Subject: Flow plates for a two-cell hydrogen stack

Hello,

We build small fuel cell stacks for test benches and pilot units. For an air-cooled stack of two PEM cells in series we need a set of bipolar plates, with the sealing between them. We expect to take 500 sets a year. Our people change membranes by hand at a bench, so we want few loose parts, and a plate laid the wrong way round must show before the clamp goes on.

The stack gives 30 A at about 1.4 V and 33 W of heat, which leaves through the end plates. Each cell needs at least 50 cm² of active area. We supply twice the air that the cells use, and the pump has 5 kPa to spend across the set. Product water must not stand in the flow paths. The cells run at 60 to 80 °C. The set must stay tight from -40 to 110 °C, and at 1 bar gauge.

The stack's guides take plates of 160 x 75 mm. Four 13 mm gas ducts stand at 133 x 45 mm centres, hydrogen on one diagonal and air on the other. The collectors bear flat on the outermost faces; their port gaskets seal on a rim 0.3 mm proud. The clamp gives 15 kN. The set may be 14 mm high and weigh 900 g.

Our membrane assembly is 0.5 mm thick and wants 20 to 30% squeeze, which takes about 1.5 MPa. Its insulating frame is 0.18 mm thick, with soft faces that seal on any smooth, flat surface when pressed. We cut the frame's outline and holes to your drawing. Where no frame or membrane lies between them, neighbouring plates must stay 0.5 mm apart.

The maker is a small machining shop with a rubber press. It has no sheet metal presses, and can look after one mould for this job.

Regards

# The design

## What two cells ask of three plates

Two cells in series need three plates. The middle one feeds hydrogen to one cell and air to the other; each outer one feeds a single cell.

- **Air:** 30 A uses 30 / (4 x 96,485) mol/s of oxygen, or 0.55 l/min of air a cell. Twice that is 1.1 l/min.
- **Clamp on the membrane:** 1.5 MPa on about 57 cm² is 8.6 kN.
- **Gas at test:** 0.1 MPa x 152 x 66 mm inside the seal is 1.0 kN.
- **Left over:** 15 - 8.6 - 1.0 = 5.4 kN, for the seal and for a hard stop.
- **Heat:** half of the 33 W leaves by each end. Through 3 mm of steel, counting only the 2,150 mm² of rib tops, 16.5 W costs under 2 K. Steel conducts well enough.

## Main choices

| Question | Taken | Alternative | Why it loses |
|---|---|---|---|
| Plate | solid stainless, milled | pressed foil | needs sheet metal presses, which the shop lacks |
| | | milled graphite | brittle and porous, with only 0.4 mm of cover over the gas feeds; the 14 mm limit leaves about 0.6 mm more a plate |
| Gas path | three passes of 8, 6 and 8 channels | 22 channels side by side | about 80 Pa along each, roughly what a water slug can hold |
| | | one channel, 22 lengths | about 40 kPa, against the pump's 5 |
| Seal | rubber moulded on both faces of the middle plate | loose gaskets | two more limp parts to line up by hand |
| | | rubber on every plate | more than one mould |
| Squeeze | metal walls stop on the frame | clamp force alone | membrane and rubber share the load as they please, and settle |

The pressure figures are for laminar air in channels 1.5 x 0.6 mm and 100 mm long. Eight channels in a pass give 2.5 m/s and about 220 Pa.

## The flow field

Ribs 1 mm wide at 2.5 mm pitch run lengthwise inside a closed wall. The field is 104 x 54 mm, plus a bay 4 mm deep at each end between the ports. Two dividers, each closed into the wall at one end, lead the gas along the field three times. The wall leaves no way round.

The straight ribs keep their places when a plate is turned end over end, so they lie over those of the next plate. All the ribs together are about 2.15 m long, so the membrane load puts 8,600 / 2,150 = 4 MPa on them.

## Getting gas under the seal

An open slot from port to field would leave the thin frame unsupported just where the bead must press it. So the gas goes underneath. From the bore of each feeding port, two 1.1 mm holes rise at 9° beneath the seal and the wall into a well inside the field. Together they give 1.9 mm².

One hole of the same area would be 1.56 mm across. In the seal plate it would cut the thinnest metal between feed and rubber from 0.5 to about 0.3 mm.

At 9° the drill also has a straight way in through the opposite side of the port's mouth, clear of the rim.

## One height sets both squeezes

The bead is 4 mm wide and 2.0 mm thick: 0.3 mm in a groove and 1.7 mm above the face. A 30% squeeze takes 0.6 mm, so the seal plate's wall stands 1.1 mm above its face. An outer plate's wall is level with its own face, and the 0.18 mm frame lies between the two walls.

Each fed field's ribs lie 0.1 mm below their wall. That leaves 0.18 + 2 x 0.1 = 0.38 mm for the membrane assembly, a squeeze of 24%.

I could instead sink the bead deep into a flat plate. Then the plates' faces would lie 0.18 mm apart right out to the edges and port mouths, and wherever the frame fell short of them the 0.5 mm would be missed. With the raised field they are 1.28 mm apart, and 0.68 mm where rims face each other.

Height is 2 x 4.28 + 3.6 = 12.16 mm. Outer plates 4 mm thick would make it 14.16 mm and add about 180 g, which breaks both limits. They stay at 3 mm.

## The seal and its hold

The track is four rings round the ports, joined by two end runs and two side runs. Eighteen rubber links, 2 mm across, pass through the plate and tie the two beads together. Over the feed holes the groove is interrupted by a 5 mm bridge of full plate thickness. Without it only 0.2 mm of metal would separate hole and rubber. The bead is 1.7 mm thick there, so it is squeezed 35%.

Narrow collars round the seal plate's ports keep the rubber out of the ducts. On the outer plates, rims 0.3 mm high press the collectors' gaskets on one face. On the other they locate the frame: 16.4 mm at the foot, in holes that I ask to be cut at 16.6 mm.

## Making a wrong plate show

A rubber key at the middle of one long edge stands 4.5 mm either side of the seal plate's middle plane. It enters a 2 mm pocket in each outer plate's fed face. If an outer plate is upside down or turned round, the key meets solid metal and holds that edge 1.3 mm above the bead's crest. The frame needs a notch for the key.

Both outer plates are one part. Turned end over end, its feeds move to the other diagonal, so it serves hydrogen below and air above. Its outside field stays dry and bears on the collector.

## Pieces and how they are made

| Piece | Count | Material | Process | What the process asks |
|---|---|---|---|---|
| Outer plate | 2 | stainless steel 316L, chromium nitride coat | milled from 4 mm bar, feeds drilled | channels wider than the cutter, round inside corners, one floor level |
| Seal plate | 1 | the same | milled from 6 mm bar, feeds drilled; seal track masked for coating | flat lands and collar tops for the mould to shut on |
| Seal | 1 | silicone LSR | injected round the primed plate under vacuum, then post-cured | no undercut, rubber level with the collar tops, gate on the key |

At 500 sets a year, 1,500 plates suit milling. The coat is there because bare stainless grows a poorly conducting film. Nothing is bought in for the set; membranes, collectors, guides and tie rods come with the stack.

## Order of assembly

1. Mill, drill, deburr, clean and coat the plates.
2. Prime the seal plate's grooves, mould the seal, trim the gate, post-cure and inspect.
3. Lay down an outer plate with its pocket up, then a membrane.
4. Lower the seal plate, key into pocket, then add the second membrane.
5. Turn the other outer plate end over end and lower it onto the key.
6. Clamp to 15 kN and test with air before any hydrogen.

## Check against the brief

| Target | Verdict |
|---|---|
| Two cells, 30 A at 1.4 V | to be tested; 30 A over 57 cm² is 0.53 A/cm² |
| Active area 50 cm² | met, about 57 cm² |
| Membrane squeeze 20 to 30% | to be tested; 24% at nominal sizes, but a gap 0.02 mm too high brings it down to 20%, so the seats' depths and the frame's thickness need tolerances that together keep the gap within 0.35 to 0.40 mm |
| 160 x 75 mm, four 13 mm ducts, 0.3 mm rims | met |
| Height 14 mm, mass 900 g | met, 12.16 mm and 785 g |
| Plates 0.5 mm apart where not insulated | met, 0.68 mm at the rims |
| 15 kN clamp | to be tested; enough by estimate, but the worst hot bead would leave only 0.7 kN to spare, see below |
| Air within 5 kPa | to be tested; estimated 1.5 kPa across the field, plus a few tenths in the feed holes |
| No standing water | to be tested |
| Heat out through the end plates | to be tested; steel costs under 2 K, so holding the cells at 60 to 80 °C rests on the end plates' cooling |
| Tight at 1 bar, -40 to 110 °C | to be tested |
| Few loose parts | met: three pieces to handle, besides the membranes |
| Wrong lay-up shows | met: the plate sits up on the key |
| 500 sets a year, one mould, no sheet metal presses | mould and presses met; for the 500 sets, the milling hours of 1,500 plates have yet to be worked out against the shop's |

The weak spots that stay open:

- **Clamp reserve when hot.** I estimate 3 kN on the bead at 80 °C, which leaves 2.4 kN on the walls. A bead at the top of its tolerance at 110 °C may take 4.7 kN and leave only 0.7 kN. Before release, the bead's force must be measured hot on a moulded sample; if it can reach the 5.4 kN left over, the bead must be made slimmer or the buyer asked for more clamp.
- **Uneven channels.** By estimate, single channels carry between 8 and 21% of the flow. The weakest must still clear its water: it has about 140 Pa, against the 80 or so that a slug can hold. If a wet run shows it flooding, the turns must be widened.
- **Never clamp without membranes.** The walls would meet metal to metal, with nothing behind the ribs. The bench instructions must say so.
- **The key is rubber.** It shows a mistake at lay-up, but the clamp could crush it. Hence the air test first.
- **A worn seal is changed with its plate.** The buyer has yet to be asked whether that suits.

design.py (build123d, millimetres) builds the pieces and their assembly, and ends with product, the parts list, where each made piece names the folder of its shop programs. Its other words: bodies: what moves as one, the first standing still; joins: how the copies of a body hold; joints: a tree, each at 0 in the pose drawn; loose: taken away before the rest moves; stops: copies that meet at the end of a range; order: each copy with the way it comes from, and how far; show: about six seconds of the product at work; part_of: the larger machine; in_place: wound, tied or threaded where it sits; carries: the load of its use; yearly: how many are made in a year; spec: the ratings, loads, sizes and flows of such a product; tools: tool points with their payload.

FILE: design.py
"""The plates of two PEM fuel cells: a bipolar plate with an overmoulded silicone seal, between two outer plates."""
from math import isclose, radians, sqrt, tan

from build123d import *


# Plate: x along it, z = 0 in its middle plane
LENGTH, WIDTH, THICK = 160, 75, 3
CORNER_R, EDGE_BREAK = 2.5, 0.3
CUTTER_R = 1.6  # inside corners of grooves and pockets
FACE_Z = THICK / 2

# Ports
PORT_D, PORT_X, PORT_Y, PORT_BREAK = 13, 66.5, 22.5, 0.15
RIM_D, RIM_R = 15, 1  # the outer plates' rims: flat top, rounded flank
COLLAR_D = 14.5  # the seal plate's narrow rims keep the rubber out of the ports
RELIEF = 0.3  # rims and collars above the face
RIM_Z = FACE_Z + RELIEF

# Flow field: three passes, inside a closed wall
RIB, CHANNEL, CHANNEL_DEPTH = 1, 1.5, 0.6
PITCH = RIB + CHANNEL
HOOKED_RIBS, BANK_RIBS = 5, 6  # in the middle pass; in each side bank
BANK_X = 47.5  # where a bank's ribs end
HOOK_X, HOOK_LENGTH, HOOK_R = 51, 3, 4
HOOK_ANGLE = 35  # leaves room for a 1 mm cutter
DIVIDER_Y, DIVIDER_R, NOOK_R = (HOOKED_RIBS + 1) / 2 * PITCH, 2.5, 0.8
BANK_Y = DIVIDER_Y + BANK_RIBS * PITCH  # a bank's outermost rib
TURN_X, TURN_Y, TURN_R = BANK_X + PITCH, BANK_Y + PITCH, 1.5  # the rib that turns round each bank
TURN_TIP = DIVIDER_Y + 1.5 * PITCH
FIELD_X, FIELD_Y, FIELD_R = TURN_X + PITCH - RIB / 2, TURN_Y + PITCH - RIB / 2, 2  # the wall's inner face
BAY_WIDTH, BAY_DEPTH, BAY_R = 22, 4, 3.5  # the wall steps out between the ports
WALL, MOAT_DEPTH = 1.5, 0.2  # a dry moat runs round the outer plates' walls

# Seal
BEAD, BEAD_HEIGHT, BEAD_R = 4, 1.7, 1.9  # width, height above the face, shoulders
GROOVE_DEPTH, BRIDGE = 0.3, 5  # under each bead, but for a bridge of full thickness over the feeds
GROOVE_Z = FACE_Z - GROOVE_DEPTH
RING_R = 9.5  # bears on the flat face outside an outer plate's rim
RUN_Y, JOG_X, JOG, JOG_R = 33, 53, 2.5, 3
CROTCH_R = 0.5
LINK_D, LINK_PITCH, SIDE_LINKS = 2, 24, 5  # rubber through the plate ties the two beads
LINKS = [place.position for place in [*GridLocations(LINK_PITCH, 2 * RUN_Y, SIDE_LINKS, 2),
                                      *GridLocations(2 * (PORT_X + RING_R), LINK_PITCH, 2, 2),
                                      *GridLocations(2 * PORT_X, 2 * (PORT_Y - RING_R), 2, 2)]]

# Key: a lug of the seal enters a pocket in each fed face, and holds a plate that is wrong way up off the bead
KEY_LENGTH, KEY_THICK, KEY_HEIGHT, KEY_BREAK = 16, 1.8, 9, 0.5
KEY_WEB, KEY_PLAY, POCKET_DEPTH = 0.6, 0.2, 2

# Feeds: two slanted holes fan out from a field's inlet or outlet port, beneath ring and wall, to a well
FEED_D, FEED_FAN, FEED_ANGLE = 1.1, 8, 9
OUTER_CROSSING, SEAL_CROSSING = 11, 10  # how far from the port's axis they cross each plate's middle plane
WELL_X, WELL_LENGTH = FIELD_X - CHANNEL / 2, 6  # down to the middle plane
FEED_LENGTH = 15.5  # from the port's axis
HYDROGEN_SIDE, AIR_SIDE = 0, 180  # the plate as it lies, and turned end over end
BOTH_SIDES = (HYDROGEN_SIDE, AIR_SIDE)
# An outside field stays dry: its ribs and face bear on the collector, whose port gaskets take the rims
OUTER_FED = (HYDROGEN_SIDE,)  # turned over, the same plate feeds air

# Stack, at its clamped height. Each membrane's frame lies flat on an outer plate's face, located by its holes round
# the rims. The bead presses it there, and the walls close on it: an insulated stop that sets both squeezes.
MEA = 0.38  # room for the stack builder's pressed membrane assembly
FRAME = 0.18  # its 0.08 film, with 0.05 of silicone printed on each side to seal against bare steel
SEAT = (MEA - FRAME) / 2  # a fed field's ribs lie this far below its wall
SQUEEZE = 0.3 * (GROOVE_DEPTH + BEAD_HEIGHT)
WALL_Z = FACE_Z + BEAD_HEIGHT - SQUEEZE  # on the seal plate; an outer plate's wall is level with its face
CELL_PITCH = WALL_Z + FRAME + FACE_Z
HEIGHT = 2 * CELL_PITCH + 2 * RIM_Z
LIFT = 50  # each plate off the one below, when the stack is opened


def face_planes(z, sides=BOTH_SIDES):
    return [Plane.XY.rotated((0, side, 0)).offset(z) for side in sides]


def feed_places(sides, crossing):
    """Each feed hole's axis: in at one port, out at the diagonally opposite one."""
    slant = Location((0, 0, -crossing * tan(radians(FEED_ANGLE))), (0, FEED_ANGLE - 90, 0))
    return [Rot(0, side, end) * Pos(PORT_X, PORT_Y) * Rot(0, 0, way * FEED_FAN) * slant
            for side in sides for end in (0, 180) for way in (1, -1)]


def port_places():
    return GridLocations(2 * PORT_X, 2 * PORT_Y, 2, 2)


def field_sketch(margin=0):
    """The room inside the wall, with a bay at each end, and a margin round it."""
    with BuildSketch() as field:
        RectangleRounded(2 * FIELD_X, 2 * FIELD_Y, FIELD_R)
        with PolarLocations(FIELD_X + BAY_DEPTH / 2, 2):
            Trapezoid(BAY_WIDTH, BAY_DEPTH, 45, rotation=-90)
        fillet(field.vertices().filter_by(lambda v: abs(v.Y) < BAY_WIDTH), BAY_R)
        if margin:
            offset(amount=margin)
    return field.sketch


def passes_sketch():
    """Two dividers, each turning into the wall at one end, lead the gas along the field three times."""
    x = FIELD_X + RIB / 2
    with BuildLine() as divider:
        FilletPolyline((-TURN_X, DIVIDER_Y), (x, DIVIDER_Y), (x, BANK_Y), radius=DIVIDER_R)
    with BuildSketch() as passes:
        add(field_sketch())
        with PolarLocations(0, 2):
            SlotArc(divider.wire(), RIB, mode=Mode.SUBTRACT)
        offset(amount=-NOOK_R)
        offset(amount=NOOK_R)
    return passes.sketch


def rib_sketch():
    """Hooked ribs from bay to bay; on each side a straight bank and the rib that turns round it."""
    with BuildLine() as hooked:
        tip = Vector(HOOK_X, 0) + Vector(HOOK_LENGTH, 0).rotate(Axis.Z, -HOOK_ANGLE)
        FilletPolyline(-tip, (-HOOK_X, 0), (HOOK_X, 0), tip, radius=HOOK_R)
    with BuildLine() as turn:
        FilletPolyline((-TURN_X, TURN_TIP), (-TURN_X, TURN_Y), (TURN_X, TURN_Y), (TURN_X, TURN_TIP), radius=TURN_R)
    with BuildSketch() as ribs:
        with GridLocations(0, PITCH, 1, HOOKED_RIBS):
            SlotArc(hooked.wire(), RIB)
        with GridLocations(0, DIVIDER_Y + PITCH + BANK_Y, 1, 2), GridLocations(0, PITCH, 1, BANK_RIBS):
            SlotCenterToCenter(2 * BANK_X, RIB)
        with PolarLocations(0, 2):
            SlotArc(turn.wire(), RIB)
    return ribs.sketch


def track_sketch():
    """The bead's footprint: four rings, two end runs and two jogged side runs."""
    neck_y = RUN_Y - JOG
    neck_x = PORT_X - sqrt(RING_R**2 - (neck_y - PORT_Y) ** 2)
    half = [(JOG_X, RUN_Y), (JOG_X + JOG, neck_y), (neck_x, neck_y)]
    with BuildLine() as side_run:
        FilletPolyline(*[(-x, y) for x, y in reversed(half)], *half, radius=JOG_R)
    with BuildSketch() as track:
        with PolarLocations(0, 2):
            SlotArc(side_run.wire(), BEAD)
        with GridLocations(2 * (PORT_X + RING_R), 0, 2, 1):
            Rectangle(BEAD, 2 * PORT_Y)
        with port_places():
            Circle(RING_R + BEAD / 2)
        offset(amount=CROTCH_R)
        offset(amount=-CROTCH_R)
        with port_places():
            Circle(RING_R - BEAD / 2, mode=Mode.SUBTRACT)
    return track.sketch


def cuff_sketch():
    """The rubber between each ring and its collar, level with the collar's top."""
    with BuildSketch() as cuffs:
        with port_places():
            Circle(RING_R)
            Circle(COLLAR_D / 2, mode=Mode.SUBTRACT)
    return cuffs.sketch


def groove_sketch():
    with BuildSketch() as groove:
        add(track_sketch())
        add(cuff_sketch())
        with GridLocations(PORT_X + FIELD_X, 2 * PORT_Y, 2, 2):
            Rectangle(PORT_X - FIELD_X, BRIDGE, mode=Mode.SUBTRACT)
        fillet(groove.vertices().filter_by(lambda v: isclose(abs(abs(v.Y) - PORT_Y), BRIDGE / 2)), CUTTER_R)
    return groove.sketch


def key_sketch(play=0):
    """In the middle of the far long edge."""
    with BuildSketch() as key:
        with Locations((0, -WIDTH / 2)):
            Rectangle(KEY_LENGTH + 2 * play, KEY_THICK + play, align=(Align.CENTER, Align.MIN))
        fillet(key.vertices().group_by(Axis.Y)[-1], CUTTER_R)
    return key.sketch


def flow_plate(rim, wall_z, fed_sides, crossing):
    """A plate with a walled field on each face, four ports inside the given rim, and feeds to the given sides."""
    floor_z = wall_z - SEAT - CHANNEL_DEPTH
    with BuildPart() as plate:
        with BuildSketch():
            RectangleRounded(LENGTH, WIDTH, CORNER_R)
        extrude(amount=FACE_Z, both=True)
        chamfer(plate.edges().filter_by(Plane.XY), EDGE_BREAK)
        extrude(field_sketch(WALL), amount=wall_z, both=True)
        with BuildSketch(*face_planes(wall_z, fed_sides)):
            add(field_sketch())
        extrude(amount=-SEAT, mode=Mode.SUBTRACT)
        with BuildSketch(*face_planes(floor_z)):
            add(passes_sketch())
            add(rib_sketch(), mode=Mode.SUBTRACT)
        extrude(amount=wall_z - floor_z, mode=Mode.SUBTRACT)
        with port_places():
            add(rim)
            Hole(PORT_D / 2)
        circles = plate.edges().filter_by(GeomType.CIRCLE)
        chamfer(circles.filter_by(lambda edge: isclose(edge.radius, PORT_D / 2)), PORT_BREAK)
        with BuildSketch(*face_planes(0, fed_sides)):
            with Locations((WELL_X, PORT_Y), (-WELL_X, -PORT_Y)):
                SlotOverall(WELL_LENGTH, CHANNEL, rotation=90)
        extrude(amount=floor_z, mode=Mode.SUBTRACT)
        with BuildSketch(*feed_places(fed_sides, crossing)):
            Circle(FEED_D / 2)
        extrude(amount=FEED_LENGTH, mode=Mode.SUBTRACT)
    return plate.part


def make_outer_plate():
    with BuildPart() as rim:
        Cylinder(RIM_D / 2 + RIM_R, 2 * RIM_Z)
        fillet(rim.edges().filter_by(GeomType.CIRCLE), RIM_R)
    with BuildPart() as plate:
        add(flow_plate(rim.part, FACE_Z, OUTER_FED, OUTER_CROSSING))
        with BuildSketch(*face_planes(FACE_Z)):
            add(field_sketch(WALL + CHANNEL))
            add(field_sketch(WALL), mode=Mode.SUBTRACT)
        extrude(amount=-MOAT_DEPTH, mode=Mode.SUBTRACT)
        with BuildSketch(*face_planes(FACE_Z, OUTER_FED)):
            add(key_sketch(KEY_PLAY))
        extrude(amount=-POCKET_DEPTH, mode=Mode.SUBTRACT)
    return plate.part


def make_seal_plate():
    with BuildPart() as collar:
        Cylinder(COLLAR_D / 2, 2 * RIM_Z, rotation=(0, 0, 90))
    with BuildPart() as plate:
        add(flow_plate(collar.part, WALL_Z, BOTH_SIDES, SEAL_CROSSING))
        with BuildSketch(*face_planes(GROOVE_Z)):
            add(groove_sketch())
        extrude(amount=GROOVE_DEPTH, mode=Mode.SUBTRACT)
        with Locations(*LINKS):
            Hole(LINK_D / 2)
        extrude(key_sketch(), amount=FACE_Z, both=True, mode=Mode.SUBTRACT)
    return plate.part


def make_seal():
    with BuildPart() as seal:
        with BuildSketch(*face_planes(GROOVE_Z)):
            add(track_sketch())
        extrude(amount=GROOVE_DEPTH + BEAD_HEIGHT)
        with Locations(*LINKS):
            Cylinder(LINK_D / 2, 2 * GROOVE_Z)
        levels = seal.edges().group_by(Axis.Z)
        fillet(levels[0] + levels[-1], BEAD_R)
        with BuildSketch(*face_planes(GROOVE_Z)):
            add(cuff_sketch())
        extrude(amount=GROOVE_DEPTH + RELIEF)
        with BuildSketch():  # the bridges
            Rectangle(LENGTH, WIDTH)
            add(groove_sketch(), mode=Mode.SUBTRACT)
        extrude(amount=FACE_Z, both=True, mode=Mode.SUBTRACT)
        extrude(key_sketch(), amount=KEY_HEIGHT / 2, both=True)
        with BuildSketch(*face_planes(FACE_Z)), Locations((0, -RUN_Y)):
            Rectangle(KEY_LENGTH - 2 * KEY_THICK, WIDTH / 2 - RUN_Y, align=(Align.CENTER, Align.MAX))
        extrude(amount=KEY_WEB)
        levels = seal.edges().filter_by_position(Axis.Y, -WIDTH / 2, 0, inclusive=(False, False)).group_by(Axis.Z)
        chamfer(levels[0] + levels[-1], KEY_BREAK)
    return seal.part


if __name__ == "__main__":
    outer_plate = make_outer_plate()
    lower, middle, upper = (Location((0, 0, RIM_Z + n * CELL_PITCH), (0, 0, 90)) for n in range(3))
    assembly = Compound(children=[
        lower * outer_plate,  # Outer plate-1
        middle * make_seal_plate(),  # Seal plate-1
        middle * make_seal(),  # Seal-1
        upper * Rot(0, AIR_SIDE, 0) * outer_plate,  # Outer plate-2
    ])

product = {
    "name": "Fuel cell bipolar plates with overmoulded seal",
    "yearly": 500,
    "part_of": "fuel cell stack",  # which brings the membranes, collectors, port gaskets, guides, end plates and tie rods
    "pieces": {  # the plates' finish is steel-grey chromium nitride
        "Outer plate": {"folder": "outer_plate", "material": "stainless steel 316L", "finish": "stainless steel"},
        "Seal plate": {"folder": "seal_plate", "material": "stainless steel 316L", "finish": "stainless steel"},
        "Seal": {"folder": "seal", "material": "silicone LSR", "finish": "#456a92 rubber"},
    },
    "bodies": {"lower": ["Outer plate-1"], "middle": ["Seal plate-1", "Seal-1"], "upper": ["Outer plate-2"]},
    "joins": [["Seal-1", "Seal plate-1", "overmould"]],
    "joints": [  # with the stack's tie rods undone, the plates only lie on each other and lift right off
        {"name": "lower cell", "type": "slide", "on": "lower", "moves": "middle", "at": [0, 0, CELL_PITCH],
         "axis": [0, 0, 1], "range": [0, LIFT], "loose": True},
        {"name": "upper cell", "type": "slide", "on": "middle", "moves": "upper", "at": [0, 0, 2 * CELL_PITCH],
         "axis": [0, 0, 1], "range": [0, LIFT], "loose": True},
    ],
    # in the stack the walls stop on the membranes' frames, at this same height
    "stops": [{"joint": "lower cell", "at": 0, "between": ["Seal-1", "Outer plate-1"]},
              {"joint": "upper cell", "at": 0, "between": ["Outer plate-2", "Seal-1"]}],
    "order": [
        {"put": ["Outer plate-1"]},
        {"group": "sealed plate", "steps": [
            {"put": ["Seal plate-1"]},
            {"put": ["Seal-1"], "in_place": "poured"}]},  # injected round the plate in the mould
        {"put": ["@sealed plate"], "from": [0, 0, 1], "travel": LIFT},
        {"put": ["Outer plate-2"], "from": [0, 0, 1], "travel": LIFT},
    ],
    "show": [{"move": {"lower cell": LIFT, "upper cell": LIFT}, "seconds": 1.5},
             {"move": {"lower cell": LIFT, "upper cell": LIFT}, "seconds": 2.5},
             {"move": {"lower cell": 0}, "seconds": 1},
             {"move": {"upper cell": 0}, "seconds": 1}],
    # the stack's clamp keeps the walls shut against the field (150 N/cm2), the hot bead (40 Shore A) and the gas;
    # the membranes that back ribs and wall are left out
    "carries": [{"on": ["Outer plate-2"], "newtons": 15000}],
    "spec": {
        "size": [LENGTH, WIDTH, HEIGHT], "grams": 785, "volts": 1.4, "amps": 30, "watts_lost": 33,
        "cooling": "air",  # by way of the outer faces and the stack's fan-cooled end plates
        "mates": [  # these follow the stack builder's drawing, not a standard
            ["Outer plate-1", f"gas duct {PORT_D}", [-PORT_Y, -PORT_X, 0], [0, 0, -1]],
            ["Outer plate-2", f"gas duct {PORT_D}", [-PORT_Y, -PORT_X, HEIGHT], [0, 0, 1]],
            ["Seal-1", "membrane frame"]],
        "swap": {"pull": [0, 0, 1], "grip": "Seal plate-1", "release": "the stack's tie rods", "live": False, "tools": True},
        # the membranes that part the two gases in each gap are left out
        "flows": [{"of": gas, "bar": 1, "bore": FEED_D,
                   "in": [side * PORT_Y, -PORT_X, HEIGHT / 2], "out": [-side * PORT_Y, PORT_X, HEIGHT / 2]}
                  for gas, side in (("hydrogen", 1), ("air", -1))],
    },
}
